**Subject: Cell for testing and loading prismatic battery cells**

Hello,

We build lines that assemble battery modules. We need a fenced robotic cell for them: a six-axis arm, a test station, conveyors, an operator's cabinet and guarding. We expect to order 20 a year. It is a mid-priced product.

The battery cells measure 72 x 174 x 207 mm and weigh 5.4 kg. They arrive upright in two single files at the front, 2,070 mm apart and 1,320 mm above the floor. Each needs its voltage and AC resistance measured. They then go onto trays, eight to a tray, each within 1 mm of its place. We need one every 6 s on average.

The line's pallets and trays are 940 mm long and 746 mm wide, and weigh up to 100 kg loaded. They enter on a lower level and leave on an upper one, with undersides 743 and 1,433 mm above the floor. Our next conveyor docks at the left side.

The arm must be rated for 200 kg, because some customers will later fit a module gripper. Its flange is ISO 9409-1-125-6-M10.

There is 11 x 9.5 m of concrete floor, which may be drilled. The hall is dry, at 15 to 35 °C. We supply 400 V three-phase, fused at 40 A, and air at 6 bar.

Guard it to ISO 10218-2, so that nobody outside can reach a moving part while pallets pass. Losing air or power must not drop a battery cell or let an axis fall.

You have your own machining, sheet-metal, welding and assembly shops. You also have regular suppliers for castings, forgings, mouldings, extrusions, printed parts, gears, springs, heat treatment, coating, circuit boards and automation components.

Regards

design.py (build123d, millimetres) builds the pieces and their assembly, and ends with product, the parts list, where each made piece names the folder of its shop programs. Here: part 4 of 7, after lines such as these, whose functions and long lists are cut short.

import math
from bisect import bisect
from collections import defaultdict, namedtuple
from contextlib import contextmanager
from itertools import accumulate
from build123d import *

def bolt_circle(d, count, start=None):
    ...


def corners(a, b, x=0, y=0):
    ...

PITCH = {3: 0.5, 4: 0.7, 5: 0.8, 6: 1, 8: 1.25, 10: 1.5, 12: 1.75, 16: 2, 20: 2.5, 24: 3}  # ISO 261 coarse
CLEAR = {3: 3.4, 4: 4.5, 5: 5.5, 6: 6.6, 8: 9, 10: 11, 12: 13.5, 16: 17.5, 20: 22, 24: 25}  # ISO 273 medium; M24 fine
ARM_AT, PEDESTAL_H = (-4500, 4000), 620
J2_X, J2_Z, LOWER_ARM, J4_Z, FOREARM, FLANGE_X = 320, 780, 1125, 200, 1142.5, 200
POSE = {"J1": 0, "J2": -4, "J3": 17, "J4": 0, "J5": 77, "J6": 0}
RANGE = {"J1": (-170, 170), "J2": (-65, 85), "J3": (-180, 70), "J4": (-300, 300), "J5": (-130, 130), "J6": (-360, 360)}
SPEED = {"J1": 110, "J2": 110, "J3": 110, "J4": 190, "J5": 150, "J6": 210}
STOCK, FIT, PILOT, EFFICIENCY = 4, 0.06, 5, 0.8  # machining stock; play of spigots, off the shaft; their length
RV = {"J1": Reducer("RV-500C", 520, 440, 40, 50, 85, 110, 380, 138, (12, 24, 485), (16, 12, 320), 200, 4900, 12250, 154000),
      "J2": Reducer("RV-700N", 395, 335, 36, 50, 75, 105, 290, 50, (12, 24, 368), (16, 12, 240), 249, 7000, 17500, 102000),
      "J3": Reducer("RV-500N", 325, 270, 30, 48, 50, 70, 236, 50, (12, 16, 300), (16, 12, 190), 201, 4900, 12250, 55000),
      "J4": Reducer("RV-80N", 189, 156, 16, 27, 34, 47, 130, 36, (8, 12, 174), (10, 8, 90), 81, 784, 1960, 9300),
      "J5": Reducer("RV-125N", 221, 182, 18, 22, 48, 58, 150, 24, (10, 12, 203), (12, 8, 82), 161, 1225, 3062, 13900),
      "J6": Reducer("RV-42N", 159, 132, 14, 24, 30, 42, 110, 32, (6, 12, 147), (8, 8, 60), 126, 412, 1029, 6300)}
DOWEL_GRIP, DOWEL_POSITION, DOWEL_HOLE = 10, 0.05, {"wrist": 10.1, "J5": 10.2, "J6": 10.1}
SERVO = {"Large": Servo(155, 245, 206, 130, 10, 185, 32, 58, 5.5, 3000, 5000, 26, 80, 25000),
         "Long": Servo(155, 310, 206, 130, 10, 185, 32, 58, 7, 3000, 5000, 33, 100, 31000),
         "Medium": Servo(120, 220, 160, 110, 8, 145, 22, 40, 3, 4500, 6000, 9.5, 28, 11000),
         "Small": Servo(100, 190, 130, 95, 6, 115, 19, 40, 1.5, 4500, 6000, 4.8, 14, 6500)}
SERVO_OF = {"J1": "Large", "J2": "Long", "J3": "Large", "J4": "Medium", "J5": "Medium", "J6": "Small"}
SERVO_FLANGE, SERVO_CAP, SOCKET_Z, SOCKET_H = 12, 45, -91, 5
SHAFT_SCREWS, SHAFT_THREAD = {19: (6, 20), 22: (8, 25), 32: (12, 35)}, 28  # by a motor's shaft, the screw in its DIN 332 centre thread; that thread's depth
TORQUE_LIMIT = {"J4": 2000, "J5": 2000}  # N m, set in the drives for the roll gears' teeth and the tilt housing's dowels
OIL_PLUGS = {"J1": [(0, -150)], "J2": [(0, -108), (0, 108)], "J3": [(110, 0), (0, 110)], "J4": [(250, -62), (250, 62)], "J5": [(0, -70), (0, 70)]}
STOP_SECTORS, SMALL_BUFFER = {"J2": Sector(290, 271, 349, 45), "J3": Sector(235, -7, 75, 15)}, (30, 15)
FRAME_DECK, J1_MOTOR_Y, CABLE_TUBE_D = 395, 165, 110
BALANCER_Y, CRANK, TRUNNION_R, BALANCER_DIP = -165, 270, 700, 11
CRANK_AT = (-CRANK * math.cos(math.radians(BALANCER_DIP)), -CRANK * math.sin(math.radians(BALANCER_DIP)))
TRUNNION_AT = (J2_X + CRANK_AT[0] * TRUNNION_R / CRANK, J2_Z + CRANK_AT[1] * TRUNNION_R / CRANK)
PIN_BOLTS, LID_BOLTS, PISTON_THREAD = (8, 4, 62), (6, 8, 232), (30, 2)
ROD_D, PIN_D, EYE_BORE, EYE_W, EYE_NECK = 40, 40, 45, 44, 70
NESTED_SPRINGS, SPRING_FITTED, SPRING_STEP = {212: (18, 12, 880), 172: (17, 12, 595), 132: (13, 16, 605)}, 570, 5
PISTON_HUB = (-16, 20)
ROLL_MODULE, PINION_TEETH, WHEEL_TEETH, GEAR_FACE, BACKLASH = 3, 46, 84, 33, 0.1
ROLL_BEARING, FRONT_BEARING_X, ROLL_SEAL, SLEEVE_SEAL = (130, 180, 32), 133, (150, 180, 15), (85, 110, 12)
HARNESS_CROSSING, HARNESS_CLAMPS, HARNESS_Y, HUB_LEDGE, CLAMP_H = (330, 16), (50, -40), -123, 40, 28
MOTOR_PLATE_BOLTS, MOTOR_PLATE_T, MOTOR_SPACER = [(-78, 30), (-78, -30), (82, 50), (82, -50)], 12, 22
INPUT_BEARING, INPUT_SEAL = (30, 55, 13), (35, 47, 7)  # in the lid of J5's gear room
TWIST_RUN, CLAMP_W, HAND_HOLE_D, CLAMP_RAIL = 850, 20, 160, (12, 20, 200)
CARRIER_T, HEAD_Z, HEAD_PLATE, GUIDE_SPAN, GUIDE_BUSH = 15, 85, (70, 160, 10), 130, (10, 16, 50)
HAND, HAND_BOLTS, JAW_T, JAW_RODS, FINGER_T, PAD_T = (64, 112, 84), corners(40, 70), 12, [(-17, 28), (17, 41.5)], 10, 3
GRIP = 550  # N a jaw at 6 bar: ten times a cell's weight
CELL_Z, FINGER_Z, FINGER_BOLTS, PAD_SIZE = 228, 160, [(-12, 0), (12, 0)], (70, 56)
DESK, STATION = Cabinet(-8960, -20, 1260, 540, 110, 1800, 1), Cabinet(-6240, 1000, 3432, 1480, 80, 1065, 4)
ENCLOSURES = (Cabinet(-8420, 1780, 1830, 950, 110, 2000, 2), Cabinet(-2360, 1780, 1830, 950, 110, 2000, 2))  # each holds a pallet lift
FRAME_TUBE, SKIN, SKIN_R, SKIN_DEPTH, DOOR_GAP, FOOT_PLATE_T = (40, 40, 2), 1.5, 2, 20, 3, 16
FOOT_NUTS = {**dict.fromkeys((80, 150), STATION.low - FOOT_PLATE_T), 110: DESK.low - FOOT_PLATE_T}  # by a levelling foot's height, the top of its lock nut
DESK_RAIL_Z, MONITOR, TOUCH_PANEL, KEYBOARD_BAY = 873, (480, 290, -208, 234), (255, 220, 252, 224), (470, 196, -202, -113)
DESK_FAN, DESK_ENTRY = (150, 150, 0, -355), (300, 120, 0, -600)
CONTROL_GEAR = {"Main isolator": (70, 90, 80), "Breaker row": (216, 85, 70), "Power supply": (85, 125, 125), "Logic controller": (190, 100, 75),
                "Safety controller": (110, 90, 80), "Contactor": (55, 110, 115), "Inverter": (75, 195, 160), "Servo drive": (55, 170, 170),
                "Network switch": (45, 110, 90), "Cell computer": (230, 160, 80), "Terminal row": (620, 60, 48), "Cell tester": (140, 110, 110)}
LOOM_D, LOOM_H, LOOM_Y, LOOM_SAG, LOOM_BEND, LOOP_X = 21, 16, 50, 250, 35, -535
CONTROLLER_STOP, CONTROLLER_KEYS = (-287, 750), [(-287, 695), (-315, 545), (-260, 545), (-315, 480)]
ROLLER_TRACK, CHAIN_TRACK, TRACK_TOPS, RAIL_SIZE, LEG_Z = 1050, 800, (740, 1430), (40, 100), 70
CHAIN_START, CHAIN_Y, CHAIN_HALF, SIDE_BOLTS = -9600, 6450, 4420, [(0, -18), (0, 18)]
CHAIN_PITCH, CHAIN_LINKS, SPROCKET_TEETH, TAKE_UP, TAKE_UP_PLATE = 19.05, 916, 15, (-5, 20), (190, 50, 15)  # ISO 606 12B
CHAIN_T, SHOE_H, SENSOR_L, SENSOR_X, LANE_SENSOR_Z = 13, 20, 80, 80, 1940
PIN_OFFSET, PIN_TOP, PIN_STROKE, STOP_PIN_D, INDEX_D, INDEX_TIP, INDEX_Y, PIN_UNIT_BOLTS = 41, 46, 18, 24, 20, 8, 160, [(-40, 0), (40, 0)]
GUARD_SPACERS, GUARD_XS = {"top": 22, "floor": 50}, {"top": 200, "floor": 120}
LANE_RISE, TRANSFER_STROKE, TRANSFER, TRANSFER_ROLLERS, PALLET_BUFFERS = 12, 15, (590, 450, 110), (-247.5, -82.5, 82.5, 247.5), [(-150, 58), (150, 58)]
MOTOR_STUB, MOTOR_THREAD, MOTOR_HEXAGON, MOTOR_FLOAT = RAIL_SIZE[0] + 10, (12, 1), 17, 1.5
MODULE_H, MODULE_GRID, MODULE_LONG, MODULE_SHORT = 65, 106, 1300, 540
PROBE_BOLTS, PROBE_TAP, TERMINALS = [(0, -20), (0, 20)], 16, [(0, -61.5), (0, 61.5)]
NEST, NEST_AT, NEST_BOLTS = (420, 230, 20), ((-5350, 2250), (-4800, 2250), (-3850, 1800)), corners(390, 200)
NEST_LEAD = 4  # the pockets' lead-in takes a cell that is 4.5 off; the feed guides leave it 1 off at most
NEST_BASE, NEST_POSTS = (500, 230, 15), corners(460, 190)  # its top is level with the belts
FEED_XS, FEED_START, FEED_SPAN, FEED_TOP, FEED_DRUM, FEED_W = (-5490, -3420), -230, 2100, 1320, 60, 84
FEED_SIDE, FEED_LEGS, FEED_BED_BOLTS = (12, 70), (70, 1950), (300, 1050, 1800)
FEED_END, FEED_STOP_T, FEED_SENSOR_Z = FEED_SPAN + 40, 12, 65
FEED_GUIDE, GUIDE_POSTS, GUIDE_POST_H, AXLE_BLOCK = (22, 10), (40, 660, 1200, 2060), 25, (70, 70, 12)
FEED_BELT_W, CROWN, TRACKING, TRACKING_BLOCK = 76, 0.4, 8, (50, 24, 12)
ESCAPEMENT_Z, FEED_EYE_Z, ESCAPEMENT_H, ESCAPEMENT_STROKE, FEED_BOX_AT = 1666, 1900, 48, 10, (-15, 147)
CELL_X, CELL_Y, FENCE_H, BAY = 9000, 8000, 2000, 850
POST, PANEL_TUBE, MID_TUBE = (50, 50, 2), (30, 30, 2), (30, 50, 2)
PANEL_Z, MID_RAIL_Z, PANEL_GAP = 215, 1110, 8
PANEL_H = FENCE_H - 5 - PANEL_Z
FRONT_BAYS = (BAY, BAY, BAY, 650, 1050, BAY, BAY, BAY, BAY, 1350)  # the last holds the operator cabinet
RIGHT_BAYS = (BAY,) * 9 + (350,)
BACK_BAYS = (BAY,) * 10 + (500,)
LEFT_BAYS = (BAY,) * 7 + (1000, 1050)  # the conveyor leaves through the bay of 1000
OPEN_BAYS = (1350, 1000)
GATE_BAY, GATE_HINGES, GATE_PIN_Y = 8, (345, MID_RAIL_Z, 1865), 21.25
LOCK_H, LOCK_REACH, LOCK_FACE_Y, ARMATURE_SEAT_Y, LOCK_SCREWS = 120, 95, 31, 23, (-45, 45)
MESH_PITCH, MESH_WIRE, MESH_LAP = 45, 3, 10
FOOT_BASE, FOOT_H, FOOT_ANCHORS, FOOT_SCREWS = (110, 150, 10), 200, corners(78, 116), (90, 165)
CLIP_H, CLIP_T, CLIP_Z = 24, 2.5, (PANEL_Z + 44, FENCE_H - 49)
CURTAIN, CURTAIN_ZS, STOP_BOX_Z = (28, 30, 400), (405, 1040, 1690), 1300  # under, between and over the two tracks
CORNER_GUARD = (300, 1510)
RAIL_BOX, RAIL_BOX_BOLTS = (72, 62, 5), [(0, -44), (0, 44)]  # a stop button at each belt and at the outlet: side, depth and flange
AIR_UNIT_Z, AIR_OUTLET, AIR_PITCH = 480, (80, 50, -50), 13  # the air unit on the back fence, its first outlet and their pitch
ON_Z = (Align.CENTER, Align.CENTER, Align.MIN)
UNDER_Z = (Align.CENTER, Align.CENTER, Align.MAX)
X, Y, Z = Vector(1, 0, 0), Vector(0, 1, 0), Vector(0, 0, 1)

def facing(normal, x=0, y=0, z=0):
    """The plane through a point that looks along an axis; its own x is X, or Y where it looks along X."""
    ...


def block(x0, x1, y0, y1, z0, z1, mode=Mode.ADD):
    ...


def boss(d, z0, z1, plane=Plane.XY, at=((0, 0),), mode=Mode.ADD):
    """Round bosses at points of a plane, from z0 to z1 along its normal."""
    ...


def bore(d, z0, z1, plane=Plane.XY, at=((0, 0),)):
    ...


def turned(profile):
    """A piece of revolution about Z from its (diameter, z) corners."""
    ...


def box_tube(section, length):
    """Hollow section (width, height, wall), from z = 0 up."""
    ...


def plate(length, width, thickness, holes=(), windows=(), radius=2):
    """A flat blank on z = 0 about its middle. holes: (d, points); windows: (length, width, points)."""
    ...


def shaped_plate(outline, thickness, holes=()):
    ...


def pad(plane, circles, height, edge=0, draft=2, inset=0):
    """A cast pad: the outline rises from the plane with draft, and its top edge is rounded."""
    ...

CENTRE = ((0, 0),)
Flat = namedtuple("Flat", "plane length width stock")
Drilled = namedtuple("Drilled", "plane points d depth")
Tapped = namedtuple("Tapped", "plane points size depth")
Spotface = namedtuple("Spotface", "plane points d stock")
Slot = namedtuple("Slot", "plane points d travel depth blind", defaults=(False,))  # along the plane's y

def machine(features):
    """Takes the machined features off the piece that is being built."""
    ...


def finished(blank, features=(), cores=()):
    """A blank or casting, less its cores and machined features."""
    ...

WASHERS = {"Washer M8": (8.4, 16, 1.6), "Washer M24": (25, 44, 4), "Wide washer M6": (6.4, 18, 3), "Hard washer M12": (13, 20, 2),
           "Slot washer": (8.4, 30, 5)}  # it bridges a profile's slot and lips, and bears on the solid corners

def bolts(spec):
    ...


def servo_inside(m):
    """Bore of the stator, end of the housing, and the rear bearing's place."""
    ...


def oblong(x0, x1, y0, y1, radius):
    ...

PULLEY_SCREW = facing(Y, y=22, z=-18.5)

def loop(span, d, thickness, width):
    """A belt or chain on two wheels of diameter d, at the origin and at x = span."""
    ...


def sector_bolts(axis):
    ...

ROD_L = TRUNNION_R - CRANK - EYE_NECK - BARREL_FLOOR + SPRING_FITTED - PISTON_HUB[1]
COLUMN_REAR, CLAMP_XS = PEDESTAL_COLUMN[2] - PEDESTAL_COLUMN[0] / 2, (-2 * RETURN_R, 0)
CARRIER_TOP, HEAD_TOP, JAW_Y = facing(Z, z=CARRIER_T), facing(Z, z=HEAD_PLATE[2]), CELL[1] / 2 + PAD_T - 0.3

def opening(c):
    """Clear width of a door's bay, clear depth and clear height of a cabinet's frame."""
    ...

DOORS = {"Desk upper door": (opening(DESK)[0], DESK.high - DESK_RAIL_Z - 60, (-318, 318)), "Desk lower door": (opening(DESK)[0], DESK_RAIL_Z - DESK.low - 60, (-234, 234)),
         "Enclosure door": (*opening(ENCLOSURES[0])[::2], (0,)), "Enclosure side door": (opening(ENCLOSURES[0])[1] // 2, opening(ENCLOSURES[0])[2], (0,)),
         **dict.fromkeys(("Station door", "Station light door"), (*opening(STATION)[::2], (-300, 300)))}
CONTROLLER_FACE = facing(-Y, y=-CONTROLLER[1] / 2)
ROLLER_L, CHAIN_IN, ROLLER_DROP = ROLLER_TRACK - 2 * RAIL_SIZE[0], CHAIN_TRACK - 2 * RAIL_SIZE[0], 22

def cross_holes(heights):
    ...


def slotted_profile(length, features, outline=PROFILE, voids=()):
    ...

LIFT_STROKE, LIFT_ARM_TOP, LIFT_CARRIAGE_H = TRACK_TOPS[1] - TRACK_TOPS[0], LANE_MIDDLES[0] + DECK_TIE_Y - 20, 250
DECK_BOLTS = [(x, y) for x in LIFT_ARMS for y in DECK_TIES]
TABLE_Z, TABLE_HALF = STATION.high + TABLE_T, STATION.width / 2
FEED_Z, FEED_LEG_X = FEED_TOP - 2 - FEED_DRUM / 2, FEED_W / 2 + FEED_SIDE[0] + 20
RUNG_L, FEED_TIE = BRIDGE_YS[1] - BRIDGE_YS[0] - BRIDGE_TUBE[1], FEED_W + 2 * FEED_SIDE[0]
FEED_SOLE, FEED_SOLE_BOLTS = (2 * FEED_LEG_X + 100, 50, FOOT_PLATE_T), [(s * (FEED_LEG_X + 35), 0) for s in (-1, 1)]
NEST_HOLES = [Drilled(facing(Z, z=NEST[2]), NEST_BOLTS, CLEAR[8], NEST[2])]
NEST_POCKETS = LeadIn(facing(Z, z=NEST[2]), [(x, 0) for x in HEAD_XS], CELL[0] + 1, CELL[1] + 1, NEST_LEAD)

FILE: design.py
def make_cell_nest():
    with BuildPart() as nest:
        add(plate(*NEST, windows=[(NEST_POCKETS.length, NEST_POCKETS.width, NEST_POCKETS.points)]))
        chamfer([edge for rim in nest.faces().sort_by(Axis.Z)[-1].inner_wires() for edge in rim.edges()], NEST_LEAD)
        machine(NEST_HOLES)
    return nest.part


def make_tray_nest():
    return make_cell_nest()


NEST_FLOOR, NEST_POST_H = facing(Z, z=NEST_BASE[2]), FEED_TOP - TABLE_Z - NEST_BASE[2]
NEST_BASE_HOLES = [Drilled(NEST_FLOOR, NEST_POSTS, CLEAR[12], NEST_BASE[2]), Tapped(NEST_FLOOR, NEST_BOLTS, 8, NEST_BASE[2] + 3)]


def make_nest_base():
    return finished(plate(*NEST_BASE, radius=8), NEST_BASE_HOLES)


def crowned_drum(d):
    end, rim = FEED_W / 2 - 1, FEED_DRUM - 2 * CROWN
    return turned([(d, -end), (rim, -end), (FEED_DRUM, -end / 3), (FEED_DRUM, end / 3), (rim, end), (d, end)])


def make_feed_drum():
    return crowned_drum(25.05)


AXLE_END = FEED_TIE / 2 + AXLE_BLOCK[2] + 18


def make_feed_drum_axle():
    """The motor's lead leaves through its hollow end."""
    return turned([(0, -AXLE_END), (16, -AXLE_END), (16, -FEED_W / 2), (25, -FEED_W / 2), (25, FEED_W / 2), (16, FEED_W / 2), (16, AXLE_END), (8, AXLE_END), (8, 0), (0, 0)])


def make_axle_block():
    return shaped_plate(corners(*AXLE_BLOCK[:2], 10), AXLE_BLOCK[2], [(16.5, CENTRE)])


def make_feed_idler():
    return crowned_drum(20.05)


def make_feed_idler_axle():
    return finished(turned([(0, -FEED_W / 2), (20, -FEED_W / 2), (20, FEED_W / 2), (0, FEED_W / 2)]), AXLE_TAPS)


AXLE_TAPS = [Tapped(facing(Z * s, z=s * FEED_W / 2), CENTRE, 8, 20) for s in (-1, 1)]
FEED_SIDE_FACE = facing(X, FEED_SIDE[0] / 2)
FEED_SIDE_SLOT = [Slot(FEED_SIDE_FACE, [(0, FEED_SPAN)], CLEAR[8], TRACKING, FEED_SIDE[0])]
FEED_SIDE_HOLES = [Drilled(FEED_SIDE_FACE, CENTRE, 16.5, FEED_SIDE[0]),
                   Tapped(FEED_SIDE_FACE, [(y, z) for z in (ESCAPEMENT_Z, FEED_EYE_Z) for _, y in SIDE_BOLTS], 8, FEED_SIDE[0] + 3),
                   Tapped(FEED_SIDE_FACE, [(FEED_BOX_AT[0], FEED_BOX_AT[1] + z) for _, z in RAIL_BOX_BOLTS], 5, FEED_SIDE[0] + 2),
                   Tapped(facing(Y, y=FEED_SIDE[1] / 2), [(0, -z) for z in GUIDE_POSTS], 5, 7),
                   Drilled(FEED_SIDE_FACE, [(0, z) for z in FEED_BED_BOLTS], CLEAR[5], FEED_SIDE[0]), Tapped(facing(Z, z=FEED_END), [(0, -20), (0, 20)], 5, 11),
                   Tapped(FEED_SIDE_FACE, [(y, z) for z in FEED_LEGS for y in (-20, 20)], 8, FEED_SIDE[0] + 3)]
FEED_BED, FEED_BED_Y = (FEED_W, FEED_DRUM - 2, 8), 1  # its top is level with the drums' crowns, and carries the belt
FEED_BED_TAPS = [Tapped(facing(X * s, s * FEED_W / 2), [(-FEED_BED_Y, s * z) for z in FEED_BED_BOLTS], 5, 10) for s in (-1, 1)]


def make_feed_side():
    with BuildPart() as side:
        block(-FEED_SIDE[0] / 2, FEED_SIDE[0] / 2, -FEED_SIDE[1] / 2, FEED_SIDE[1] / 2, -25, FEED_END)
        machine(FEED_SIDE_SLOT + FEED_SIDE_HOLES)
    return side.part


TRACKING_END = 35
TRACKING_HOLES = [Drilled(facing(Z, z=TRACKING_BLOCK[2]), CENTRE, CLEAR[8], TRACKING_BLOCK[2]), Tapped(facing(X, TRACKING_END, 0, TRACKING_BLOCK[2] / 2), CENTRE, 5, 19)]


def make_tracking_block():
    length, width, thickness = TRACKING_BLOCK
    return finished(shaped_plate(corners(length, width, TRACKING_END - length / 2), thickness), TRACKING_HOLES)


def make_escapement_cylinder():
    """Its flange lies on the outside of a feed side; the rod works between that and the guide."""
    with BuildPart() as body:
        add(plate(40, 70, 6, [(CLEAR[8], SIDE_BOLTS)]))
        block(-20, 20, ESCAPEMENT_H - 18, ESCAPEMENT_H + 11, 0, 6)
        block(-20, 20, ESCAPEMENT_H - 18, ESCAPEMENT_H + 18, 6, 52)
        bore(10, 0, 40, at=[(0, ESCAPEMENT_H)])
    return body.part


def make_escapement_pad():
    face = 1 - (FEED_GUIDE[0] + FEED_SIDE[0]) / 2  # at rest, 1 behind the guide's edge
    with BuildPart() as rod:
        block(-30, 30, ESCAPEMENT_H - 8, ESCAPEMENT_H + 8, face, face + 8)
        boss(9.9, face + 8, 40, at=[(0, ESCAPEMENT_H)])
    return rod.part


GUIDE_SIDE = [(FEED_GUIDE[0] / 2, 0), (FEED_GUIDE[0] / 2, FEED_GUIDE[1] - 4), (FEED_GUIDE[0] / 2 - 4, FEED_GUIDE[1])]
GUIDE_SECTION = GUIDE_SIDE + [(-x, y) for x, y in reversed(GUIDE_SIDE)]
GUIDE_HOLES = Drilled(facing(Y, y=FEED_GUIDE[1]), [(0, -z) for z in GUIDE_POSTS], CLEAR[5], FEED_GUIDE[1])


def make_feed_guide():
    """A pair of them, 74 apart, leads the cell in from above and along the belt."""
    return slotted_profile(FEED_END - 5, [GUIDE_HOLES], GUIDE_SECTION)


# A brace ties each trestle's foot to a lug on the station; the doors swing 5 over its screw's head.
BRACE, BRACE_L, BRACE_LUG = (30, 30), STATION.y - 20 - FEED_START - FEED_LEGS[0], (40, 80, FOOT_PLATE_T)
BRACE_HOLES = [Drilled(facing(Y, y=BRACE[1] / 2, z=z), CENTRE, CLEAR[size], BRACE[1]) for z, size in ((0, 16), (BRACE_L, 8))]
BRACE_LUG_TAP = [Tapped(facing(Z, y=-20, z=FOOT_PLATE_T), CENTRE, 8, FOOT_PLATE_T + 3)]


def make_feed_brace():
    with BuildPart() as brace:
        block(-BRACE[0] / 2, BRACE[0] / 2, -BRACE[1] / 2, BRACE[1] / 2, -20, BRACE_L + 15)
        machine(BRACE_HOLES)
    return brace.part


def make_brace_lug():
    return finished(plate(*BRACE_LUG), BRACE_LUG_TAP)


def make_feed_bed():
    return finished(Pos(0, 0, 120) * box_tube(FEED_BED, FEED_SPAN - 160), FEED_BED_TAPS)


FEED_STOP_BOLTS, SENSOR_SEAT = corners(FEED_W + FEED_SIDE[0], 40), facing(Z, 0, FEED_SENSOR_Z, 5)
TRACKING_SCREWS = [(s * (FEED_TIE + TRACKING_BLOCK[2]) / 2, 0) for s in (-1, 1)]
FEED_STOP_HOLES = [Spotface(SENSOR_SEAT, CENTRE, 22, 7), Drilled(facing(Z, 0, FEED_SENSOR_Z, FEED_STOP_T), CENTRE, CLEAR[8], FEED_STOP_T),
                   Drilled(facing(Z, z=FEED_STOP_T), FEED_STOP_BOLTS + TRACKING_SCREWS, CLEAR[5], FEED_STOP_T)]


def make_feed_stop():
    """The cell runs against it, and waits there for the gantry."""
    return finished(shaped_plate(corners(FEED_TIE + 32, 130, 0, 30), FEED_STOP_T), FEED_STOP_HOLES)


def make_feed_belt():
    return loop(FEED_SPAN, FEED_DRUM, 2, FEED_BELT_W)


FEED_SOLE_HOLES = [Spotface(facing(-Z, z=9), [(s * FEED_LEG_X, 0) for s in (-1, 1)], 15, 9), Drilled(facing(-Z), [(s * FEED_LEG_X, 0) for s in (-1, 1)] + FEED_SOLE_BOLTS, CLEAR[8], FEED_SOLE[2]),
                   Tapped(facing(-Z), CENTRE, 16, FEED_SOLE[2] + 5)]
FEED_SOLE_Z, FEED_RUNGS = FOOT_NUTS[150], (200, 770)


def make_feed_sole():
    return finished(plate(*FEED_SOLE), FEED_SOLE_HOLES)


def feed_leg(foot, rungs=()):
    """Length and holes of a leg that stands on a sole at the height foot."""
    low = foot + FEED_SOLE[2]
    return FEED_Z + 35 - low, [*cross_holes([z - low for z in (FEED_Z - 20, FEED_Z + 20, *rungs)]), Tapped(facing(-Z), CENTRE, 8, 22)]


def make_feed_leg():
    return slotted_profile(*feed_leg(FEED_SOLE_Z, FEED_RUNGS))


def make_feed_stand():
    return slotted_profile(*feed_leg(TABLE_Z))


# ---------------------------------------------------------------- guarding
def rail_length(bay):
    return bay - POST[0] - 2 * (PANEL_GAP + PANEL_TUBE[0])


def make_fence_post():
    return box_tube(POST, FENCE_H)


def make_corner_post():
    return make_fence_post()


def make_corner_guard():
    with BuildPart() as guard:
        block(-POST[0] / 2, POST[0] / 2 + 3, -POST[1] / 2 - 3, POST[1] / 2, *CORNER_GUARD)
        Box(*POST[:2], FENCE_H, align=ON_Z, mode=Mode.SUBTRACT)
    return guard.part


def make_post_cap():
    with BuildPart() as cap:
        for inset, height in ((0, 4), (POST[2], -14)):
            with BuildSketch():
                RectangleRounded(POST[0] - 2 * inset, POST[1] - 2 * inset, 2 * POST[2] - inset)
            extrude(amount=height)
    return cap.part


def foot_casting():
    """The cored socket is 3 wider than the post, which the two screws push into the vee of its far corners."""
    length, width, sole = FOOT_BASE
    with BuildPart() as foot:
        add(pad(Plane.XY.offset(-3), oblong(-length / 2, length / 2, -width / 2, width / 2, 10), sole + 3, 2))
        for z, along, across in ((sole - 1, 80, 76), (FOOT_H, 72, 68)):
            with BuildSketch(Plane.XY.offset(z)):
                RectangleRounded(along, across, 6 + (across - 68) / 2)
        loft(ruled=True)
        for x in (-21, 21):
            for z, along, across in ((sole - 1, 15, 136), (45, 13.5, 104), (100, 11.3, 82), (FOOT_H - 20, 8, 64)):
                with BuildSketch(Plane((x, 0, z))):
                    RectangleRounded(along, across, 2)
            loft(ruled=True)
    side, vee = POST[1] / 2 + 1.5, POST[0] - 2 * POST[2] * (2 - math.sqrt(2))
    with BuildPart() as core:
        with BuildSketch(Plane.XY.offset(-3)):
            Polygon((side + 1, -side), (side + 1, side), (side - vee, side), (-side, vee - side), (-side, side - vee), (side - vee, -side), align=None)
        extrude(amount=FOOT_H + 3)
        add([pad(facing(way, z=z), oblong(-23, 23, -23, 23, 4), 25, draft=4) for way, z in ((-Z, -3), (Z, FOOT_H))])
    return foot.part, [core.part]


FOOT_FEATURES = [Flat(facing(-Z), *FOOT_BASE[:2], 7), Drilled(facing(Z, z=FOOT_BASE[2]), FOOT_ANCHORS, CLEAR[8], FOOT_BASE[2]),
                 Tapped(facing(X, 40), [(0, z) for z in FOOT_SCREWS], 8, 16)]


def make_post_foot():
    blank, cores = foot_casting()
    return finished(blank, FOOT_FEATURES, cores)


def make_panel_stile():
    return box_tube(PANEL_TUBE, PANEL_H)


def make_panel_rail(bay):
    return box_tube(PANEL_TUBE, rail_length(bay))


def make_mid_rail(bay):
    return box_tube(MID_TUBE, rail_length(bay))


def make_mesh(width):
    """Welded mesh; its wires are drawn square."""
    height = PANEL_H - 2 * (PANEL_TUBE[1] - MESH_LAP)
    columns, rows = round(width / MESH_PITCH), round(height / MESH_PITCH)
    with BuildPart() as mesh:
        with GridLocations((width - MESH_WIRE) / columns, 0, columns + 1, 1):
            Box(MESH_WIRE, height, MESH_WIRE, align=UNDER_Z)
        with GridLocations(0, (height - MESH_WIRE) / rows, 1, rows + 1):
            Box(width, MESH_WIRE, MESH_WIRE, align=ON_Z)
    return mesh.part


CLIP_FACE, STRAP_Y = facing(Y, -(POST[0] + PANEL_GAP) / 2, 10), POST[1] / 2 + 4


def make_panel_clip():
    """Pushed on from -Y: one pair of jaws grips the post at the origin, the other the stile beside it."""
    tubes = ((0, POST[0]), (-(POST[0] + PANEL_TUBE[0]) / 2 - PANEL_GAP, PANEL_TUBE[0]))
    with BuildPart() as clip:
        block(tubes[1][0], 0, -PANEL_TUBE[0] / 2 - CLIP_T, 10, -CLIP_H / 2, CLIP_H / 2)
        for x, size in tubes:
            block(x - size / 2 - CLIP_T, x + size / 2 + CLIP_T, -size / 2 - CLIP_T, 10, -CLIP_H / 2, CLIP_H / 2)
            block(x - size / 2, x + size / 2, -size / 2, size, -CLIP_H, CLIP_H, Mode.SUBTRACT)
        bore(5, -14, 0, CLIP_FACE)
    return clip.part


def make_clip_strap():
    """Screwed to the clip from inside the cell, it draws post and stile into their jaws."""
    post, stile = -POST[0] / 2, -POST[0] / 2 - PANEL_GAP
    with BuildPart() as strap:
        for x0, x1, y0, y1 in ((stile + 0.3, post - 0.3, 12, STRAP_Y), (stile - 1, post + 9, POST[1] / 2, STRAP_Y), (stile - 17, stile + 1, PANEL_TUBE[1] / 2, 19)):
            block(x0, x1, y0, y1, -CLIP_H / 2, CLIP_H / 2)
        bore(CLEAR[5], 0, STRAP_Y, CLIP_FACE)
    return strap.part


def make_gate_hinge_pin():
    with BuildPart() as leaf:
        for s in (-1, 1):
            boss(7.6, s * 20.1, s * 40)
            block(-PANEL_GAP / 2, -1, -30, 0, s * 20.1, s * 40)
        boss(4.9, -40, 40)
    return leaf.part


def make_gate_hinge_eye():
    with BuildPart() as leaf:
        boss(7.6, -20, 20)
        block(1, PANEL_GAP / 2, -30, 0, -20, 20)
        block(PANEL_GAP / 2 - 1, PANEL_GAP / 2 + PANEL_TUBE[0], face := PANEL_TUBE[1] / 2 - GATE_PIN_Y, face + 2, -45, 45)
        bore(5, -20, 20)
    return leaf.part


def post_jaws():
    block(-POST[0] / 2 - 3, POST[0] / 2 + 3, 0, POST[1] / 2 + 3, -30, 30)
    Box(*POST[:2], 100, mode=Mode.SUBTRACT)


def on_post(width, depth, height):
    """A box whose jaws toward -Y grip a post."""
    with BuildPart() as unit:
        block(-width / 2, width / 2, POST[1] / 2 + 3, POST[1] / 2 + depth, -height / 2, height / 2)
        post_jaws()
    return unit.part


STILE_X = -(POST[0] + PANEL_TUBE[0]) / 2 - PANEL_GAP
LOCK_BOLTS, PULL_FACE = [(STILE_X, z) for z in LOCK_SCREWS], facing(Y, y=-PANEL_TUBE[1] / 2)
GATE_STILE_HOLES = [Drilled(facing(Y, 0, PANEL_TUBE[1] / 2, MID_RAIL_Z - PANEL_Z), [(0, z) for z in LOCK_SCREWS], CLEAR[6], PANEL_TUBE[1])]


def make_gate_stile():
    return finished(make_panel_stile(), GATE_STILE_HOLES)


def make_gate_interlock():
    with BuildPart() as lock:
        add(on_post(POST[0], 36, LOCK_H))
        block(-LOCK_REACH, 0, LOCK_FACE_Y, POST[1] / 2 + 36, -LOCK_H / 2, LOCK_H / 2)
    return lock.part


def make_gate_armature():
    seat = facing(Y, y=ARMATURE_SEAT_Y)
    with BuildPart() as armature:
        block(-LOCK_REACH, STILE_X + 13, PANEL_TUBE[1] / 2 + 2 * MESH_WIRE + 0.5, LOCK_FACE_Y, -LOCK_H / 2, LOCK_H / 2)
        block(STILE_X - 4.5, STILE_X + 11, PANEL_TUBE[1] / 2, LOCK_FACE_Y, -LOCK_H / 2, LOCK_H / 2)
        machine([Spotface(seat, LOCK_BOLTS, 11, 10), Drilled(seat, LOCK_BOLTS, CLEAR[6], 10)])
    return armature.part


def make_gate_pull():
    """The fingers hook behind its blade, over or under the mid rail."""
    face = -PANEL_TUBE[1] / 2
    with BuildPart() as pull:
        block(STILE_X - 10, STILE_X + 10, face - 12, face, -70, 70)
        block(STILE_X - 32, STILE_X, face - 12, face - 8, -70, 70)
        bore(6, -9, 0, PULL_FACE, LOCK_BOLTS)
    return pull.part

def make_interlock_cover():
    with BuildPart() as cover:
        block(-POST[0] / 2 - 3, POST[0] / 2 + 3, -POST[1] / 2 - 3, 0, -30, 30)
        Box(*POST[:2], 100, mode=Mode.SUBTRACT)
    return cover.part


def make_light_curtain():
    return on_post(*CURTAIN)


def make_stop_box():
    return finished(on_post(72, 62, 72), [Drilled(facing(Y, y=POST[1] / 2 + 62), CENTRE, 22, 42), Drilled(facing(-Z, 0, POST[1] / 2 + 35, -36), CENTRE, 8, 30)])


def make_rail_stop_box():
    side, depth, flange = RAIL_BOX
    with BuildPart() as box:
        add(plate(30, side + 32, flange, [(CLEAR[5], RAIL_BOX_BOLTS)], radius=4))
        Box(side, side, depth, align=ON_Z)
        bore(22, depth - 42, depth)
    return box.part


def make_air_unit():
    """From the inlet at -X: hand valve, filter regulator, the two dump valves with the pressure switch, and the manifold."""
    _, y, low = AIR_OUTLET
    with BuildPart() as unit:
        block(-140, 250, POST[1] / 2 + 3, POST[1] / 2 + 50, low, 10)
        block(-28, 60, POST[1] / 2 + 3, POST[1] / 2 + 60, low, 80)
        boss(40, low - 90, 60, at=[(-60, y)])
        boss(30, 10, 35, at=[(-115, y)])
        post_jaws()
    return unit.part


# ---------------------------------------------------------------- list of pieces
S235, S355, DC01, C45, CRMO = "mild steel S235", "structural steel S355", "steel DC01", "steel C45", "alloy steel 42CrMo4"
IRON, A356, AL6061, AL6063 = "ductile iron", "aluminium A356", "aluminium 6061-T6", "aluminium 6063-T6"
ORANGE, YELLOW, WHITE, GREY = "#ee6a1c paint", "#f5d818 paint", "#f6f6f8 paint", "#c4c6c8 paint"
FRAME_WHITE, BLACK, DARK = "#e6e8f6 paint", "black plastic", "#3c4044 paint"
PIECES = {}


def made(material, finish, *names, **more):
    for name in names:
        PIECES[name] = {"folder": name.lower().replace(" ", "_"), "material": material, "finish": finish, **more}


def bought(name, unit, finish, grams, material="steel", **more):
    PIECES[name] = {"bought": unit, "finish": finish, "material": material, "grams": grams, **more}


def tapped(size, depth, plane, points):
    """The list of a piece's tapped holes, which run into the plane."""
    return [{"male": False, "d": size, "pitch": PITCH[size], "from": list(plane.from_local_coords((x, y, 0))),
             "to": list(plane.from_local_coords((x, y, -depth)))} for x, y in points]


def thread(d, pitch, z0, z1, male=True):
    return [{"male": male, "d": d, "pitch": pitch, "from": [0, 0, z0], "to": [0, 0, z1]}]


made(IRON, ORANGE, "Base", "Turning frame", "Lower arm", "Arm housing", "Forearm tube")
made(A356, ORANGE, "Wrist housing", "Tilt housing", "Gear cover", "Side cover", "Belt cover")
made(AL6061, ORANGE, "J4 motor adapter", "J6 motor adapter")
made(AL6061, "#3d5564 paint", "Bearing cap", "Balancer lid")
made(AL6061, "aluminium", "Gear lid")
made(C45, "steel", "Cable tube")
made(S235, "zinc steel", "Motor plate")
made(CRMO, "steel", "Roll wheel", "Roll pinion", "Crank pin", "Trunnion pin")
made(CRMO, "steel", "Balancer rod", threads=thread(*PISTON_THREAD, -34, -4) + thread(*PISTON_THREAD, ROD_L + 4, ROD_L + 34))
made(C45, "blackened steel", "Balancer piston", threads=thread(*PISTON_THREAD, *PISTON_HUB, male=False))
made(C45, ORANGE, "Fork trunnion", "Tool flange")
made(S235, ORANGE, "Balancer tube", "Balancer head", "Trunnion socket", "Pin plate", "Clamp rail")
made(S355, ORANGE, "Cradle cheek", "Cradle foot", "Waist stop", "J2 stop sector", "J3 stop sector")
made(S235, GREY, "Pedestal foot", "Pedestal top", "Pedestal column", "Pedestal rib", "Connector plate")
made("spring steel", "blackened steel", *[f"Balancer spring {d}" for d in NESTED_SPRINGS])
made("FR4", "green", "Measurement board")
for axis, r in RV.items():
    unit = f"cycloidal reducer {r.type}-{r.ratio} with main bearings and seals"
    bought(f"{axis} reducer case", unit, ORANGE if axis in ("J5", "J6") else "blackened steel", round(0.38 * r.grams))
    bought(f"{axis} reducer carrier", unit, "blackened steel", round(0.6 * r.grams), threads=tapped(r.hub_bolts[0], 2 * r.hub_bolts[0], Plane.XY.offset(r.out), bolts(r.hub_bolts)))
    bought(f"{axis} input gear", unit, "steel", {"J1": 700, "J2": 1600, "J3": 1050}.get(axis, 240))
bought("Centre gear", PIECES["J1 reducer case"]["bought"], "steel", 11000)
for size, m in SERVO.items():
    unit = f"AC servo motor {m.side} square, 400 V {m.kw} kW at {m.rpm} rpm, {m.top} rpm at most, {m.rated} N m at standstill, with 24 V brake and resolver"
    for part, finish, share in (("stator", ORANGE, 0.6), ("rotor", "steel", 0.2), ("bearing", "steel", 0.02), ("brake", "blackened steel", 0.12), ("resolver", "copper", 0.015), ("cap", ORANGE, 0.035)):
        bought(f"{size} servo {part}", unit, finish, round(share * m.grams))
    PIECES[f"{size} servo rotor"]["threads"] = tapped(SHAFT_SCREWS[m.shaft][0], SHAFT_THREAD, Plane.XY.offset(m.reach), CENTRE)
for name, unit, grams in (("Roll bearing cone", "taper roller bearing 32926, 130 x 180 x 32", 1500), ("Roll bearing cup", "taper roller bearing 32926, 130 x 180 x 32", 900),
                          ("Fork bearing inner", "ball bearing 61826-2RS, 130 x 165 x 18", 480), ("Fork bearing outer", "ball bearing 61826-2RS, 130 x 165 x 18", 450),
                          ("Input bearing inner", "ball bearing 6006-2RS, 30 x 55 x 13", 60), ("Input bearing outer", "ball bearing 6006-2RS, 30 x 55 x 13", 60),
                          ("Ball bearing inner", "ball bearing 6004-2RS, 20 x 42 x 12", 30), ("Ball bearing outer", "ball bearing 6004-2RS, 20 x 42 x 12", 40),
                          ("Reducer pulley", "timing pulley 28-8M-20 without flanges", 500), ("Dowel sleeve", "ground hollow dowel 8 p6 x 6.3 x 10", 2),
                          ("Wide washer M6", "hardened clamping washer 6.4 x 18 x 3", 5), ("Hard washer M12", "hardened washer 13 x 20 x 2", 3),
                          ("Slot washer", "hardened clamping washer 8.4 x 30 x 5", 25)):
    bought(name, unit, "steel", grams)
bought("Motor pulley", "timing pulley 28-8M-20 with hub", "steel", 600, threads=tapped(6, 11, PULLEY_SCREW, CENTRE))
bought("Roll shim", "laminated shim ring 130 x 148 x 3 in layers of 0.05, peeled to fit", "steel", 45)
bought("Wave washer", "wave spring washer 35 x 41 x 0.4 for a bearing of 42, free height 3.5, 120 N at 2", "blackened steel", 1, "spring steel", flexible=True)
bought("Oil plug", "screw plug M10 with collar and copper ring", "zinc steel", 8, threads=thread(10, 1.5, 0, -9))
bought("Vent plug", "breather plug M16 with filter", "brass", 25, "brass", threads=thread(16, 2, 0, -10))
bought("Screw M24x70", "socket head cap screw M24 x 70, class 8.8", "blackened steel", 400, threads=thread(24, 3, 0, -70))
for length in {MOTOR_SPACER, *GUARD_SPACERS.values()}:
    bought(f"Spacer {length}", f"spacer sleeve 6.6 x 16 x {length}", "zinc steel", round(1.3 * length))
PIECES.update({"Grease plug": {"bought": "ISO4026 M8x8"}, "Washer M24": {"bought": "ISO7089 M24"}, "Base dowel": {"bought": "ISO2338 20x40"}})
bought("Sealing cap", "rubber-covered end cap 50 x 10", "black rubber", 20, "rubber NBR")
bought("Grommet 100", "ribbed cable grommet for a hole of 100", "black rubber", 25, "rubber")
for name, sizes in (("Waist seal", (CABLE_TUBE_D, 140, 12)), ("Nose seal", ROLL_SEAL), ("Sleeve seal", SLEEVE_SEAL), ("Input seal", INPUT_SEAL)):
    bought(name, "radial shaft seal {} x {} x {}".format(*sizes), "black rubber", sizes[0] // 2, "rubber NBR")
bought("Wrist belt", "timing belt HTD 864-8M-20", "black rubber", 70, "rubber")
bought("Arm buffer", "polyurethane stop buffer 86 x 28 on a steel core with M20 stud", "#d85a14 plastic", 480, "rubber", threads=thread(20, 2.5, 0, -24))
bought("Small buffer", "polyurethane stop buffer 30 x 15 with M8 stud", "#d85a14 plastic", 25, "rubber", threads=thread(8, 1.25, 0, -10))
bought("Harness clamp", "hinged pipe clamp 38 to 42 with rubber lining, M6 stud and lock nut", ORANGE, 60, threads=thread(6, 1, 0, -10))
bought("Stop pad", "polyurethane buffer pad 40 x 50 x 10, 90 Shore A", "#d85a14 plastic", 25, "rubber")
bought("Grease nipple", "cone grease nipple DIN 71412 A, M6", "zinc steel", 3, threads=thread(6, 1, 0, -5.5))
bought("Trunnion bush", "bronze plain bush 36 x 44 x 30 with grease groove and wiper", "bronze", 130, "phosphor bronze")
bought("Rod bush", "bronze plain bush 40 x 48 x 80", "bronze", 380, "phosphor bronze")
bought("Rod eye", "cylinder rod eye 45, M30x2, bronze lined, with grease groove and wipers", "blackened steel", 1900, threads=thread(*PISTON_THREAD, -EYE_NECK, 38 - EYE_NECK, male=False))
bought("Base socket", "keyed panel connector M40, 26 poles, 24 V 8 A", "nickel", 180, "zinc", threads=thread(40, 1.5, 0, -17))
bought("Power socket", "keyed modular heavy-duty connector, 690 V: nine contacts of 80 A, nine of 25 A, eight for the brakes, and earth", "#8c8e90 paint", 650, "aluminium")
bought("Backup battery", "lithium battery pack 10.8 V 3.6 Ah with protection, in a box with a lid", BLACK, 130, "ABS")
bought("Brake release", "unit of six push buttons, one for each brake, 24 V 2 A", BLACK, 90, "ABS")
bought("Air inlet", "bulkhead push-in union M16 for 8 mm tube", "nickel", 40, "brass", threads=thread(16, 1.5, 0, -17))
for size in (16, 22, 40):
    bought(f"Lock nut M{size}", f"panel lock nut M{size}x1.5", "nickel", size // 2, "brass", threads=thread(size, 1.5, 0, 5, male=False))
bought("Standoff M3x12", "hexagon spacer M3 x 12, male and female", "brass", 2, "brass", threads=thread(3, 0.5, 0, -3) + thread(3, 0.5, 12, 4.5, male=False))
bought("Anchor M20", "wedge anchor M20, 140 long, with nut and washer", "zinc steel", 220)


made(AL6061, "aluminium", "Carrier plate", "Centring ring")
made(S235, "zinc steel", "Head plate")
made(AL6061, "#7c7c78 paint", "Finger")
made("rubber", "black rubber", "Finger pad")
made("spring steel", "steel", "Head spring")
PIECES["Dowel"] = {"bought": "ISO2338 10x20"}
bought("Guide bush", "shouldered guide bush 10 x 16 x 50, self-lubricating", "steel", 95)
bought("Guide rod", "shoulder screw ISO 7379 10 x 120, M8", "steel", 85, threads=thread(8, 1.25, 0, 9))
bought("Standoff M6x60", "hexagon spacer M6 x 60, male and female", "zinc steel", 38, threads=thread(6, 1, 0, -6))
bought("Hand body", f"pneumatic parallel gripper cylinder, piston 40, {GRIP} N a jaw at 6 bar, 150 N by its closing spring alone, "
       "jaws linked by rack and pinion, with 24 V jaw switches",
       "#55585a paint", 1400, "aluminium", threads=tapped(6, 12, facing(-Z), HAND_BOLTS) + tapped(5, PROBE_TAP, facing(Z, z=HAND[2]), PROBE_BOLTS))
bought("Hand jaw", PIECES["Hand body"]["bought"], "#55585a paint", 280, "aluminium",
       threads=tapped(6, JAW_T, facing(-Y, 0, -JAW_Y, FINGER_Z - HEAD_Z - HEAD_PLATE[2]), FINGER_BOLTS))
bought("Valve block", "bistable solenoid valve 5/2 on a manifold with four pairs of outlets, 24 V 1 W", DARK, 220, "aluminium")
bought("Probe head", "Kelvin probe head with two sprung coaxial pins, 5 V 1 A", BLACK, 150, "PA6")
bought("Battery cell", "workpiece: prismatic can 72 x 174 x 207", "#b4b4aa paint", 5400, "aluminium", prop=True)


made(DC01, WHITE, *DOORS, "Desk back", "Desk side", "Desk vent side", "Desk roof", "Desk floor", "Keyboard shelf",
     "Enclosure back", "Lift wall", "Enclosure side", "Enclosure roof")
made(DC01, GREY, "Keyboard recess")
made(DC01, FRAME_WHITE, "Door strike")
made(S235, FRAME_WHITE, "Gear plate", "Mullion")
FRAME_LENGTHS = {opening(c)[2] for c in (STATION, *ENCLOSURES)} | {n for c in (DESK, STATION, *ENCLOSURES) for n in (c.high - c.low, c.width - 2 * FRAME_TUBE[0], opening(c)[1])}
made(S235, FRAME_WHITE, "Foot plate", *[f"Frame tube {length}" for length in sorted(FRAME_LENGTHS)])
for height in FOOT_NUTS:
    bought(f"Levelling foot {height}", f"levelling foot 76, M16 x {height - 20}, with anchor lug and lock nut", "zinc steel", 500, threads=thread(16, 2, FOOT_NUTS[height], height))
bought("Castor", "swivel castor 75 with M16 stem", "zinc steel", 700, threads=thread(16, 2, DESK.low - FOOT_PLATE_T, DESK.low - 0.5))
for part, grams in (("fork", 70), ("eye", 60), ("pin", 30)):
    bought(f"Door hinge {part}", "weld-on butt hinge 76 x 40 with drive-in pin", "steel", grams)
bought("Door latch", "keyed quarter-turn latch with pull, M22 body", "#8c8e90 paint", 170, "zinc", threads=thread(22, 1.5, 0, -22))
for name in ("Latch spindle", "Latch tongue"):
    bought(name, PIECES["Door latch"]["bought"], "zinc steel", 25)
PANEL_DEVICES = {"Monitor": (MONITOR, "panel monitor 21 inch, 24 V 30 W", "#38383a plastic", 5200), "Touch panel": (TOUCH_PANEL, "touch panel 10 inch, 24 V 12 W", "#66667c plastic", 1500),
                 "Filter fan": (DESK_FAN, "filter fan 24 V 5 W", "light grey plastic", 600), "Socket panel": (DESK_ENTRY, "service socket panel", BLACK, 700)}
for name, (device, unit, finish, grams) in PANEL_DEVICES.items():
    bought(name, unit, finish, grams, "ABS", threads=tapped(4, 7, facing(-Z), corners(device[0] - 20, device[1] - 20)))
bought("Touch screen", PIECES["Touch panel"]["bought"], "#d8dc10 plastic", 160, "glass")
bought("Slot grommet", "push-on edge protector, 1520 long", "black rubber", 40, "rubber")
bought("Cable clip", f"self-adhesive hinged cable clip for a bundle of {LOOM_D}", BLACK, 6, "PA6")
bought("Keyboard", "cordless industrial keyboard", "#55585a plastic", 700, "ABS")
bought("Push button", "palm push button 22 mm, 24 V 2 A", "#4c9490 plastic", 70, "PA6", threads=thread(22, 1.5, 0, -40))
bought("Pilot light", "square LED pilot light 22 mm, 24 V 0.5 W", "white plastic", 40, "PC", threads=thread(22, 1.5, 0, -40))
bought("Stop button", "emergency stop button 22 mm, two channels, 24 V 2 A", "#e01818 plastic", 80, "PA6", threads=thread(22, 1.5, 0, -40))
LAMPS = {"Green lamp": "#20e830 plastic", "Amber lamp": "#f8f020 plastic", "Red lamp": "#f01820 plastic"}
bought("Tower stem", "signal tower with three LED tiers, 24 V 3 W", "white plastic", 220, "PC", threads=thread(22, 1.5, 0, -14))
for name, finish in LAMPS.items():
    bought(name, PIECES["Tower stem"]["bought"], finish, 80, "PC")
bought("Gear rail", "mounting rail TH35 x 7.5, 1000 long", "zinc steel", 370)
bought("Wiring duct", "wiring duct 60 x 60, 1000 long", "grey plastic", 480, "PVC")
for name, rating in zip(CONTROL_GEAR, ("400 V 63 A, worked from the side", "twelve poles, 400 V 6 to 32 A", "400 V to 24 V 20 A", "24 V, 64 inputs and outputs",
                                       "24 V, two channels, with muting", "400 V 40 A, force-guided contacts, 24 V coil", "400 V 0.37 kW", "230 V 400 W", "eight ports, 24 V",
                                       "fanless, 24 V 40 W", "1.5 to 10 mm2, 800 V 57 A, with earth terminals", "two channels, voltage and 1 kHz resistance, 24 V 10 W")):
    bought(name, f"{name.lower()} for TH35 rail, {rating}", "#c01830 plastic" if name == "Safety controller" else "#585c62 plastic", round(math.prod(CONTROL_GEAR[name]) / 1300), "PA6")
bought("Robot controller", "six-axis robot controller cabinet, 400 V 13 kVA", "#dcdcd8 paint", 149000)
bought("Controller panel", PIECES["Robot controller"]["bought"], "#202428 paint", 3000, threads=[{**tapped(20, 42, CONTROLLER_FACE, [CONTROLLER_STOP])[0], "d": 22, "pitch": 1.5}])
bought("Isolator bush", "lockable rotary handle with shaft and bush", "#f5d818 plastic", 110, "PA6", threads=thread(22, 1.5, 0, -14))
bought("Isolator handle", PIECES["Isolator bush"]["bought"], "#e01818 plastic", 180)


made(AL6063, "aluminium", "Track leg", "Roller rail", "Deck rail", "Chain rail", "Drive rail", "Side stop",
     *[f"Tie {length}" for length in (ROLLER_TRACK, ROLLER_L, CHAIN_TRACK, CHAIN_IN)])
made("acetal (POM)", "white plastic", "Wear strip", "Return shoe")
made(C45, "steel", "Chain shaft", "Drive shaft")
made(S235, "zinc steel", "Take up plate")
made(S235, GREY, "Strip bar", "Cell tray")
made("aluminium 5052-H32", "aluminium", "Chain guard end", "Chain guard top", "Chain guard floor", f"End stop {ROLLER_TRACK}", f"End stop {CHAIN_TRACK}")
for kind, unit in (("Stop", "damped pallet stopper"), ("Index", "locating pin")):
    bought(f"{kind} cylinder", f"pneumatic {unit} cylinder, sprung up and non-rotating, piston 25, stroke {PIN_STROKE}, with 24 V 1 W valve and switches",
           "aluminium", 420, "aluminium")
    bought(f"{kind} pin", PIECES[f"{kind} cylinder"]["bought"], "steel", 190)
bought("Diamond pin", PIECES["Index cylinder"]["bought"], "steel", 180)
bought("Lane sensor", "photoelectric sensor on a bracket, 24 V 0.5 W", "white plastic", 130, "ABS")
bought("Proximity sensor", "inductive sensor M8x1, range 4, 24 V 0.2 W", "nickel", 25, "brass", threads=thread(8, 1, 0, -SENSOR_L))
bought("Lock nut M8", "sensor lock nut M8x1", "nickel", 4, "brass", threads=thread(8, 1, 0, 5, male=False))
made(S235, DARK, "Pallet", "Pallet wall")
PIECES["Sunk screw"] = {"bought": "ISO10642 M6x45"}
bought("Track foot", "levelling foot 70, M10 x 80, with anchor lug and lock nut", "zinc steel", 380, threads=thread(10, 1.5, LEG_Z, LEG_Z + 28))
bought("Lane foot", "levelling foot 70, M10 x 90, with anchor lug and lock nut", "zinc steel", 385, threads=thread(10, 1.5, LEG_Z + LANE_RISE, LEG_Z + LANE_RISE + 28))
bought("Roller", f"conveyor roller 50 x {ROLLER_L} with PJ drive head, sprung 12 axle", "zinc steel", 2700)
for name, grams in (("Motor roller", 1900), ("Motor roller axle", 1300)):
    bought(name, f"motor roller 50 x {ROLLER_L} with PJ drive head, 24 V 35 W, 78:1, 2.7 N m, M12x1 axle end {MOTOR_STUB} long", "zinc steel", grams)
PIECES["Motor roller axle"]["threads"] = thread(*MOTOR_THREAD, -ROLLER_L / 2 - MOTOR_STUB, -ROLLER_L / 2 - MOTOR_STUB / 2)
bought("Lock nut M12", "ribbed lock nut M12x1", "zinc steel", 7, threads=thread(*MOTOR_THREAD, 0, 5, male=False))
bought("Roller belt", "elastic ribbed belt 4 PJ 404", "black rubber", 12, "rubber")
bought("Roller hub", "fieldbus control for ten roller motors and eight sensors, 24 V 20 A", BLACK, 600, "PA6")
for name, finish, grams in (("Transfer frame", "aluminium", 8000), ("Transfer deck", "aluminium", 4500), ("Transfer roller", "zinc steel", 1200)):
    bought(name, f"lift and transfer unit for 120 kg, stroke {TRANSFER_STROKE}, with lifting motor and roller motor, each 24 V 35 W, and pallet sensor", finish, grams, "aluminium")
for name, grams in (("Lift column", 34000), ("Lift carriage", 13000)):
    bought(name, f"toothed belt lift column for 180 kg, stroke {LIFT_STROKE}, with fork, cable chain, end switches and brake gear motor 400 V 0.37 kW",
           "aluminium", grams, "aluminium")
PIECES["Lift carriage"]["threads"] = tapped(8, 20, facing(Z, z=LIFT_ARM_TOP), DECK_BOLTS)
bought("Pallet buffer", "rubber-tipped stop post 25 x 90 with M8 inside", "black rubber", 120, "aluminium", threads=thread(8, 1.25, 0, 18, male=False))
bought("Sprocket", "sprocket 12B, 15 teeth, bore 25, with pin hole", "blackened steel", 620)
bought("Cross pin", "slotted pin ISO 8752 6 x 40", "blackened steel", 6)
bought("Chain", f"accumulating roller chain 12B, {CHAIN_LINKS} links", "#59606a paint", 26000)
for name, grams in (("Flange housing", 520), ("Flange insert", 200)):
    bought(name, "flange ball bearing UCFL204", "steel", grams)
for name, grams in (("Gearmotor", 9500), ("Gearmotor sleeve", 220)):
    bought(name, "worm gear motor with hollow shaft 20 and shrink disc, 400 V 0.37 kW, 40 N m", GREY, grams)


made(DC01, WHITE, "Station back", "Station side")
made(S235, FRAME_WHITE, "Left table top", "Right table top", "Bridge sole", "Bridge post", "Bridge beam", "Rail pad", "Chain shelf", "Brace lug", f"Frame tube {RUNG_L}")
made(AL6061, "aluminium", "Boom sole", "Boom web", "Boom rib", "Boom cap", "Axle block", "Tracking block", "Lift bracket", "Lift gusset", "Feed side", "Feed sole", "Feed stop", "Nest base")
bought(f"Standoff M12x{NEST_POST_H}", f"hexagon post M12 x {NEST_POST_H}, male and female", "zinc steel", 480,
       threads=thread(12, 1.75, 0, -12) + thread(12, 1.75, NEST_POST_H, NEST_POST_H - 30, male=False))
PIECES["Washer M8"] = {"bought": "ISO7089 M8"}
bought(f"Standoff M5x{GUIDE_POST_H}", f"hexagon spacer M5 x {GUIDE_POST_H}, male and female", "zinc steel", 11,
       threads=thread(5, 0.8, 0, -5) + thread(5, 0.8, GUIDE_POST_H, GUIDE_POST_H - 12.5, male=False))
made(AL6063, "aluminium", "Feed bed", "Feed guide", "Feed brace", "Feed leg", "Feed stand", f"Tie {FEED_TIE}")
made("acetal (POM)", BLACK, "Cell nest")
PIECES["Tray nest"] = {**PIECES["Cell nest"], "finish": "white plastic"}
PIECES["Nut M16"] = {"bought": "ISO4032 M16"}
unit = "ball screw linear actuator, made to length, with 230 V 400 W servo motor and brake"
for length in (MODULE_LONG, MODULE_SHORT):
    bought(f"Module rail {length}", unit, "aluminium", 9 * length, "aluminium")
bought("Module slide", unit, "aluminium", 1100, "aluminium", threads=tapped(6, 14, Plane.XY.offset(MODULE_H), corners(MODULE_GRID, MODULE_GRID)))
bought("Module motor", unit, "#202022 paint", 1500)
bought("Guide rail", f"linear guide {MODULE_LONG} long", "aluminium", 10000, "aluminium")
PIECES["Guide slide"] = {**PIECES["Module slide"], "bought": PIECES["Guide rail"]["bought"]}
for name, unit, finish in (("Feed drum", "crowned drum motor 60 x 82 over its rubber lagging, 400 V 40 W", "black rubber"),
                           ("Feed idler", "crowned belt roller 60 x 82 with bearings", "steel")):
    bought(name, unit, finish, 1100)
    bought(f"{name} axle", unit, "steel", 190, threads=[t for f in AXLE_TAPS for t in tapped(8, f.depth, f.plane, CENTRE)])
for name, finish, grams in (("Escapement cylinder", "aluminium", 230), ("Escapement pad", "black rubber", 60)):
    bought(name, f"pneumatic escapement cylinder with non-rotating rubber-faced pad, piston 20, stroke {ESCAPEMENT_STROKE}, with 24 V 1 W valve and switches",
           finish, grams, "aluminium")
PIECES["Feed drum axle"].update(grams=400, threads=[t for s in (-1, 1) for t in thread(16, 2, s * FEED_TIE / 2, s * AXLE_END)])
bought("Feed belt", f"endless elastic PU conveyor belt {FEED_BELT_W} x 4260 with a low-friction top and back, 1.2 N/mm at 1 %", "#4a4c50 plastic", 730, "rubber")  # its 3 % of stretch tensions it


PANEL_BAYS = sorted({*FRONT_BAYS, *RIGHT_BAYS, *BACK_BAYS, *LEFT_BAYS} - {*OPEN_BAYS})
made(S235, YELLOW, "Fence post", "Panel stile", "Gate stile", *[f"{kind} rail {bay}" for kind in ("Panel", "Mid") for bay in PANEL_BAYS])
PIECES["Corner post"] = {**PIECES["Fence post"], "finish": FRAME_WHITE}
made(A356, "aluminium", "Post foot")
bought("Post cap", "ribbed tube insert 50 x 50", "light grey plastic", 20, "PP")
bought("Anchor M8", "wedge anchor M8, 75 long, with nut and washer", "zinc steel", 16)
bought("Panel clip", "guard panel clip, post 50 to frame 30", "zinc steel", 130, threads=tapped(5, 14, CLIP_FACE, CENTRE))
bought("Clip strap", PIECES["Panel clip"]["bought"], "zinc steel", 40)
for name in ("Gate hinge pin", "Gate hinge eye"):
    bought(name, "weld-on gate hinge 80", "steel", 38)
bought("Gate interlock", "magnetic guard lock 500 N with a latching magnet of 30 N and post clip, two channels, 24 V 6 W", "light grey plastic", 450, "PA6")
bought("Interlock cover", PIECES["Gate interlock"]["bought"], "light grey plastic", 25, "PA6")
bought("Gate armature", "coded actuator with armature plate for a magnetic guard lock of 500 N", "nickel", 560)
bought("Gate pull", "ledge handle 140 long with two M6 inserts", "light grey plastic", 70, "PA6", threads=tapped(6, 9, PULL_FACE, LOCK_BOLTS))
bought("Corner guard", "self-adhesive corner guard 50 x 50 x 3", "white plastic", 520, "PVC")
bought("Light curtain", f"cascadable safety light curtain {CURTAIN[2]} with post clip, 24 V 3 W", YELLOW, 600, "aluminium")
bought("Stop box", "button box with post clip", "#f5d818 plastic", 220, "PC", threads=[{**tapped(20, 42, facing(Y, y=POST[1] / 2 + 62), CENTRE)[0], "d": 22, "pitch": 1.5}])
bought("Rail stop box", "button box with flange", "#f5d818 plastic", 200, "PC", threads=thread(22, 1.5, RAIL_BOX[1], RAIL_BOX[1] - 42, male=False))
bought("Air unit", "air service unit with post clip: lockable valve, filter regulator, monitored two-channel dump and soft-start valve 24 V 4 W, "
       "pressure switch and manifold", "light grey plastic", 2600, "aluminium")


# ---------------------------------------------------------------- where each copy goes, and in what order
PLACES, BODIES = defaultdict(list), defaultdict(list, cell=[])
JOINS, JOINTS, DRIVES, COUPLES, LOOPS, STOPS, SPRINGS, CABLES, MOUNTED, TOOLS, LUGS = ([] for _ in range(11))
ORDER = [[]]


def point(place, x=0, y=0, z=0):
    return [round(v, 4) for v in (place * Pos(x, y, z)).position]


def heading(place, way):
    return [round(v, 7) for v in (place * Pos(way)).position - place.position]


def lay(piece, place, body="cell"):
    PLACES[piece].append(place)
    name = f"{piece}-{len(PLACES[piece])}"
    BODIES[body].append(name)
    return name


def step(names, way=Z, travel=100, **more):
    ORDER[-1].append({"put": list(names), **(more or {"from": list(way), "travel": travel})})
    return names


def put(piece, places, way=Z, travel=100, body="cell", **more):
    """One step of assembly: the copies of a piece at these places, which come from one side."""
    places = [places] if isinstance(places, Location) else places
    return step([lay(piece, place, body) for place in places], way, travel, **more)


def screws(size, length, seat, points, body="cell", **more):
    """ISO 4762 screws whose heads bear on the plane z = 0 of seat."""
    name = f"Screw M{size}x{length}"
    PIECES.setdefault(name, {"bought": f"ISO4762 M{size}x{length}"})
    return put(name, [seat * Pos(x, y) for x, y in points], heading(seat, Z), length + 2, body, **more)


def screws_on(washer, size, length, seat, points, body="cell", **more):
    put(washer, [seat * Pos(x, y) for x, y in points], heading(seat, Z), 10, body, **more)
    return screws(size, length, seat * Pos(0, 0, WASHERS[washer][2]), points, body, **more)


def join(how, firsts, seconds):
    """Joins each of the first copies to each of the second."""
    JOINS.extend([a, b, how] for a in firsts for b in seconds)


@contextmanager
def group(name, way=Z, travel=100, **more):
    """What is built on the bench first, and then put in as one."""
    ORDER.append([])
    yield
    steps = ORDER.pop()
    ORDER[-1].append({"group": name, "steps": steps})
    step(["@" + name], way, travel, **more)


def joint(name, kind, on, moves, place, axis, **more):
    JOINTS.append({"name": name, "type": kind, "on": on, "moves": moves, "at": point(place), "axis": heading(place, axis), **more})


def cable(d, *stations, finish="black rubber"):
    """Stations are (body, place, point, direction), the last two as seen from the place."""
    CABLES.append({"d": d, "finish": finish, "through": [[body, point(place, *at), heading(place, Vector(way).normalized())]
                                                          for body, place, at, way in stations]})


def copies(name, piece):
    return [Compound.cast(piece.wrapped.Moved(place.wrapped)) for place in PLACES[name]]


# The arm's screws are class 12.9 with thread locker. The faces round its gear rooms get anaerobic flange sealant; neither is drawn
FOOT = Pos(*ARM_AT, PEDESTAL_H) * Rot(0, 0, -90)
WAIST = FOOT * Rot(0, 0, POSE["J1"])
SHOULDER = WAIST * Pos(J2_X, 0, J2_Z) * Rot(0, POSE["J2"], 0)
ELBOW = SHOULDER * Pos(0, 0, LOWER_ARM) * Rot(0, POSE["J3"], 0)
ROLL = ELBOW * Pos(0, 0, J4_Z) * Rot(POSE["J4"], 0, 0)
WRIST = ROLL * Pos(FOREARM, 0, 0)
TILT = WRIST * Rot(0, POSE["J5"], 0)
FLANGE = TILT * facing(X, FLANGE_X).location * Rot(0, 0, POSE["J6"])
PULL = Vector(CRANK_AT).rotate(Axis.Z, -POSE["J2"]) + Vector(J2_X, J2_Z) - Vector(TRUNNION_AT)
BALANCER = WAIST * Pos(TRUNNION_AT[0], BALANCER_Y, TRUNNION_AT[1]) * Rot(0, -math.degrees(math.atan2(PULL.Y, PULL.X)), 0)
ROD_OUT = PULL.length - TRUNNION_R + CRANK
FLIP = Rot(180, 0, 0)
MOTOR_SOCKETS = {}


def on(place, plane):
    return place * plane.location


def fit(piece, place, body, travel=100):
    """Puts one copy down along its own Z."""
    return put(piece, place, heading(place, Z), travel, body)


def fit_reducer(axis, place, case_body, carrier_body, way=Z):
    unit = [lay(f"{axis} reducer case", place, case_body), lay(f"{axis} reducer carrier", place, carrier_body)]
    unit += [lay("Centre gear", place, "centre gear")] if axis == "J1" else []
    return step(unit, heading(place, way), 150)


def bolt_ring(spec, length, seat, body):
    return screws(spec[0], length, seat, bolts(spec), body)


def close_positions(holes, axis):
    """What a link's drawing asks of its pilot, and of the holes for its carrier's dowels."""
    places = [(RV[axis].hub / 2, 0, PILOT / 2), *[(*at, -holes.depth / 2) for at in holes.points]]
    return {"general": "ISO 2768-mK", "features": [{"at": point(holes.plane.location, *at), "size": "H7", "position": DOWEL_POSITION} for at in places]}


def press_in(piece, face, points, sunk, holder, body):
    join("press", put(piece, [face * Pos(x, y, -sunk) for x, y in points], heading(face, Z), sunk + 6, body), holder)


def bolt_case(axis, length, seat, body):
    """A reducer's case screws."""
    spec, thickness = RV[axis].case_bolts, STOP_SECTORS[axis].thickness
    screws(spec[0], length, seat, [at for at in bolts(spec) if at not in sector_bolts(axis)], body)
    fit(f"{axis} stop sector", seat, body)
    screws(spec[0], length + thickness, seat * Pos(0, 0, thickness), sector_bolts(axis), body)


def fit_plugs(axis, face, body):
    put("Oil plug", [face * Pos(x, y) for x, y in OIL_PLUGS[axis]], heading(face, Z), 20, body)


def fit_motor(axis, place, body):
    """place: the motor's flange, with the shaft along Z and the socket toward X."""
    size = SERVO_OF[axis]
    m, rotor = SERVO[size], f"{axis} rotor"
    with group(f"{axis} motor", heading(place, -Z), 180):
        parts = [lay(f"{size} servo {part}", place, rotor if part == "rotor" else body) for part in ("stator", "rotor", "brake", "resolver", "cap")]
        step(parts + [lay(f"{size} servo bearing", place * Pos(0, 0, z), body) for z in (-20, servo_inside(m)[2])])
        if axis != "J5":
            fit(f"{axis} input gear", place, rotor)
            screws(*SHAFT_SCREWS[m.shaft], place * Pos(0, 0, m.reach + 10), CENTRE, rotor)
    screws(m.bolt, 20 if axis == "J5" else 25, place * Pos(0, 0, -SERVO_FLANGE) * FLIP, bolt_circle(m.circle, 4), body)
    joint(rotor, "hinge", body, rotor, place, Z)
    r, gears = RV[axis], WHEEL_TEETH / PINION_TEETH if axis == "J4" else 1
    DRIVES.append({"joint": axis, "by": parts[:2], "speed": SPEED[axis], "brake": True,
                   "rated": int(min(m.rated * r.ratio * EFFICIENCY, r.rated) * gears),
                   "peak": TORQUE_LIMIT.get(axis, int(min(m.peak * r.ratio * EFFICIENCY, r.peak)))})
    MOTOR_SOCKETS[axis] = (body, place, (m.side / 2 + SOCKET_H, 0, SOCKET_Z), (-1, 0, 0))


def arm_axis(axis, parent, child, place, way):
    joint(axis, "hinge", parent, child, place, way, range=[limit - POSE[axis] for limit in RANGE[axis]])

def geared(follows, axis, first, sign):
    COUPLES.append({"follows": follows, "drive": axis, "ratio": sign * RV[axis[:2]].ratio, "between": [first, f"{axis[:2]} reducer carrier-1"], "unit": True})


def weld_clamp_rail(frame, z, holder, way, travel, body):
    join("weld", put("Clamp rail", on(frame, facing(X, COLUMN_REAR, CLAMP_H + CLAMP_RAIL[0] / 2, z)), heading(frame, way), travel, body), holder)


def fit_clamp(frame, x, z, body, **way_in):
    put("Harness clamp", on(frame, Plane((x, CLAMP_H, z), Z, -Y)), heading(frame, -Y), 20, body, **way_in)
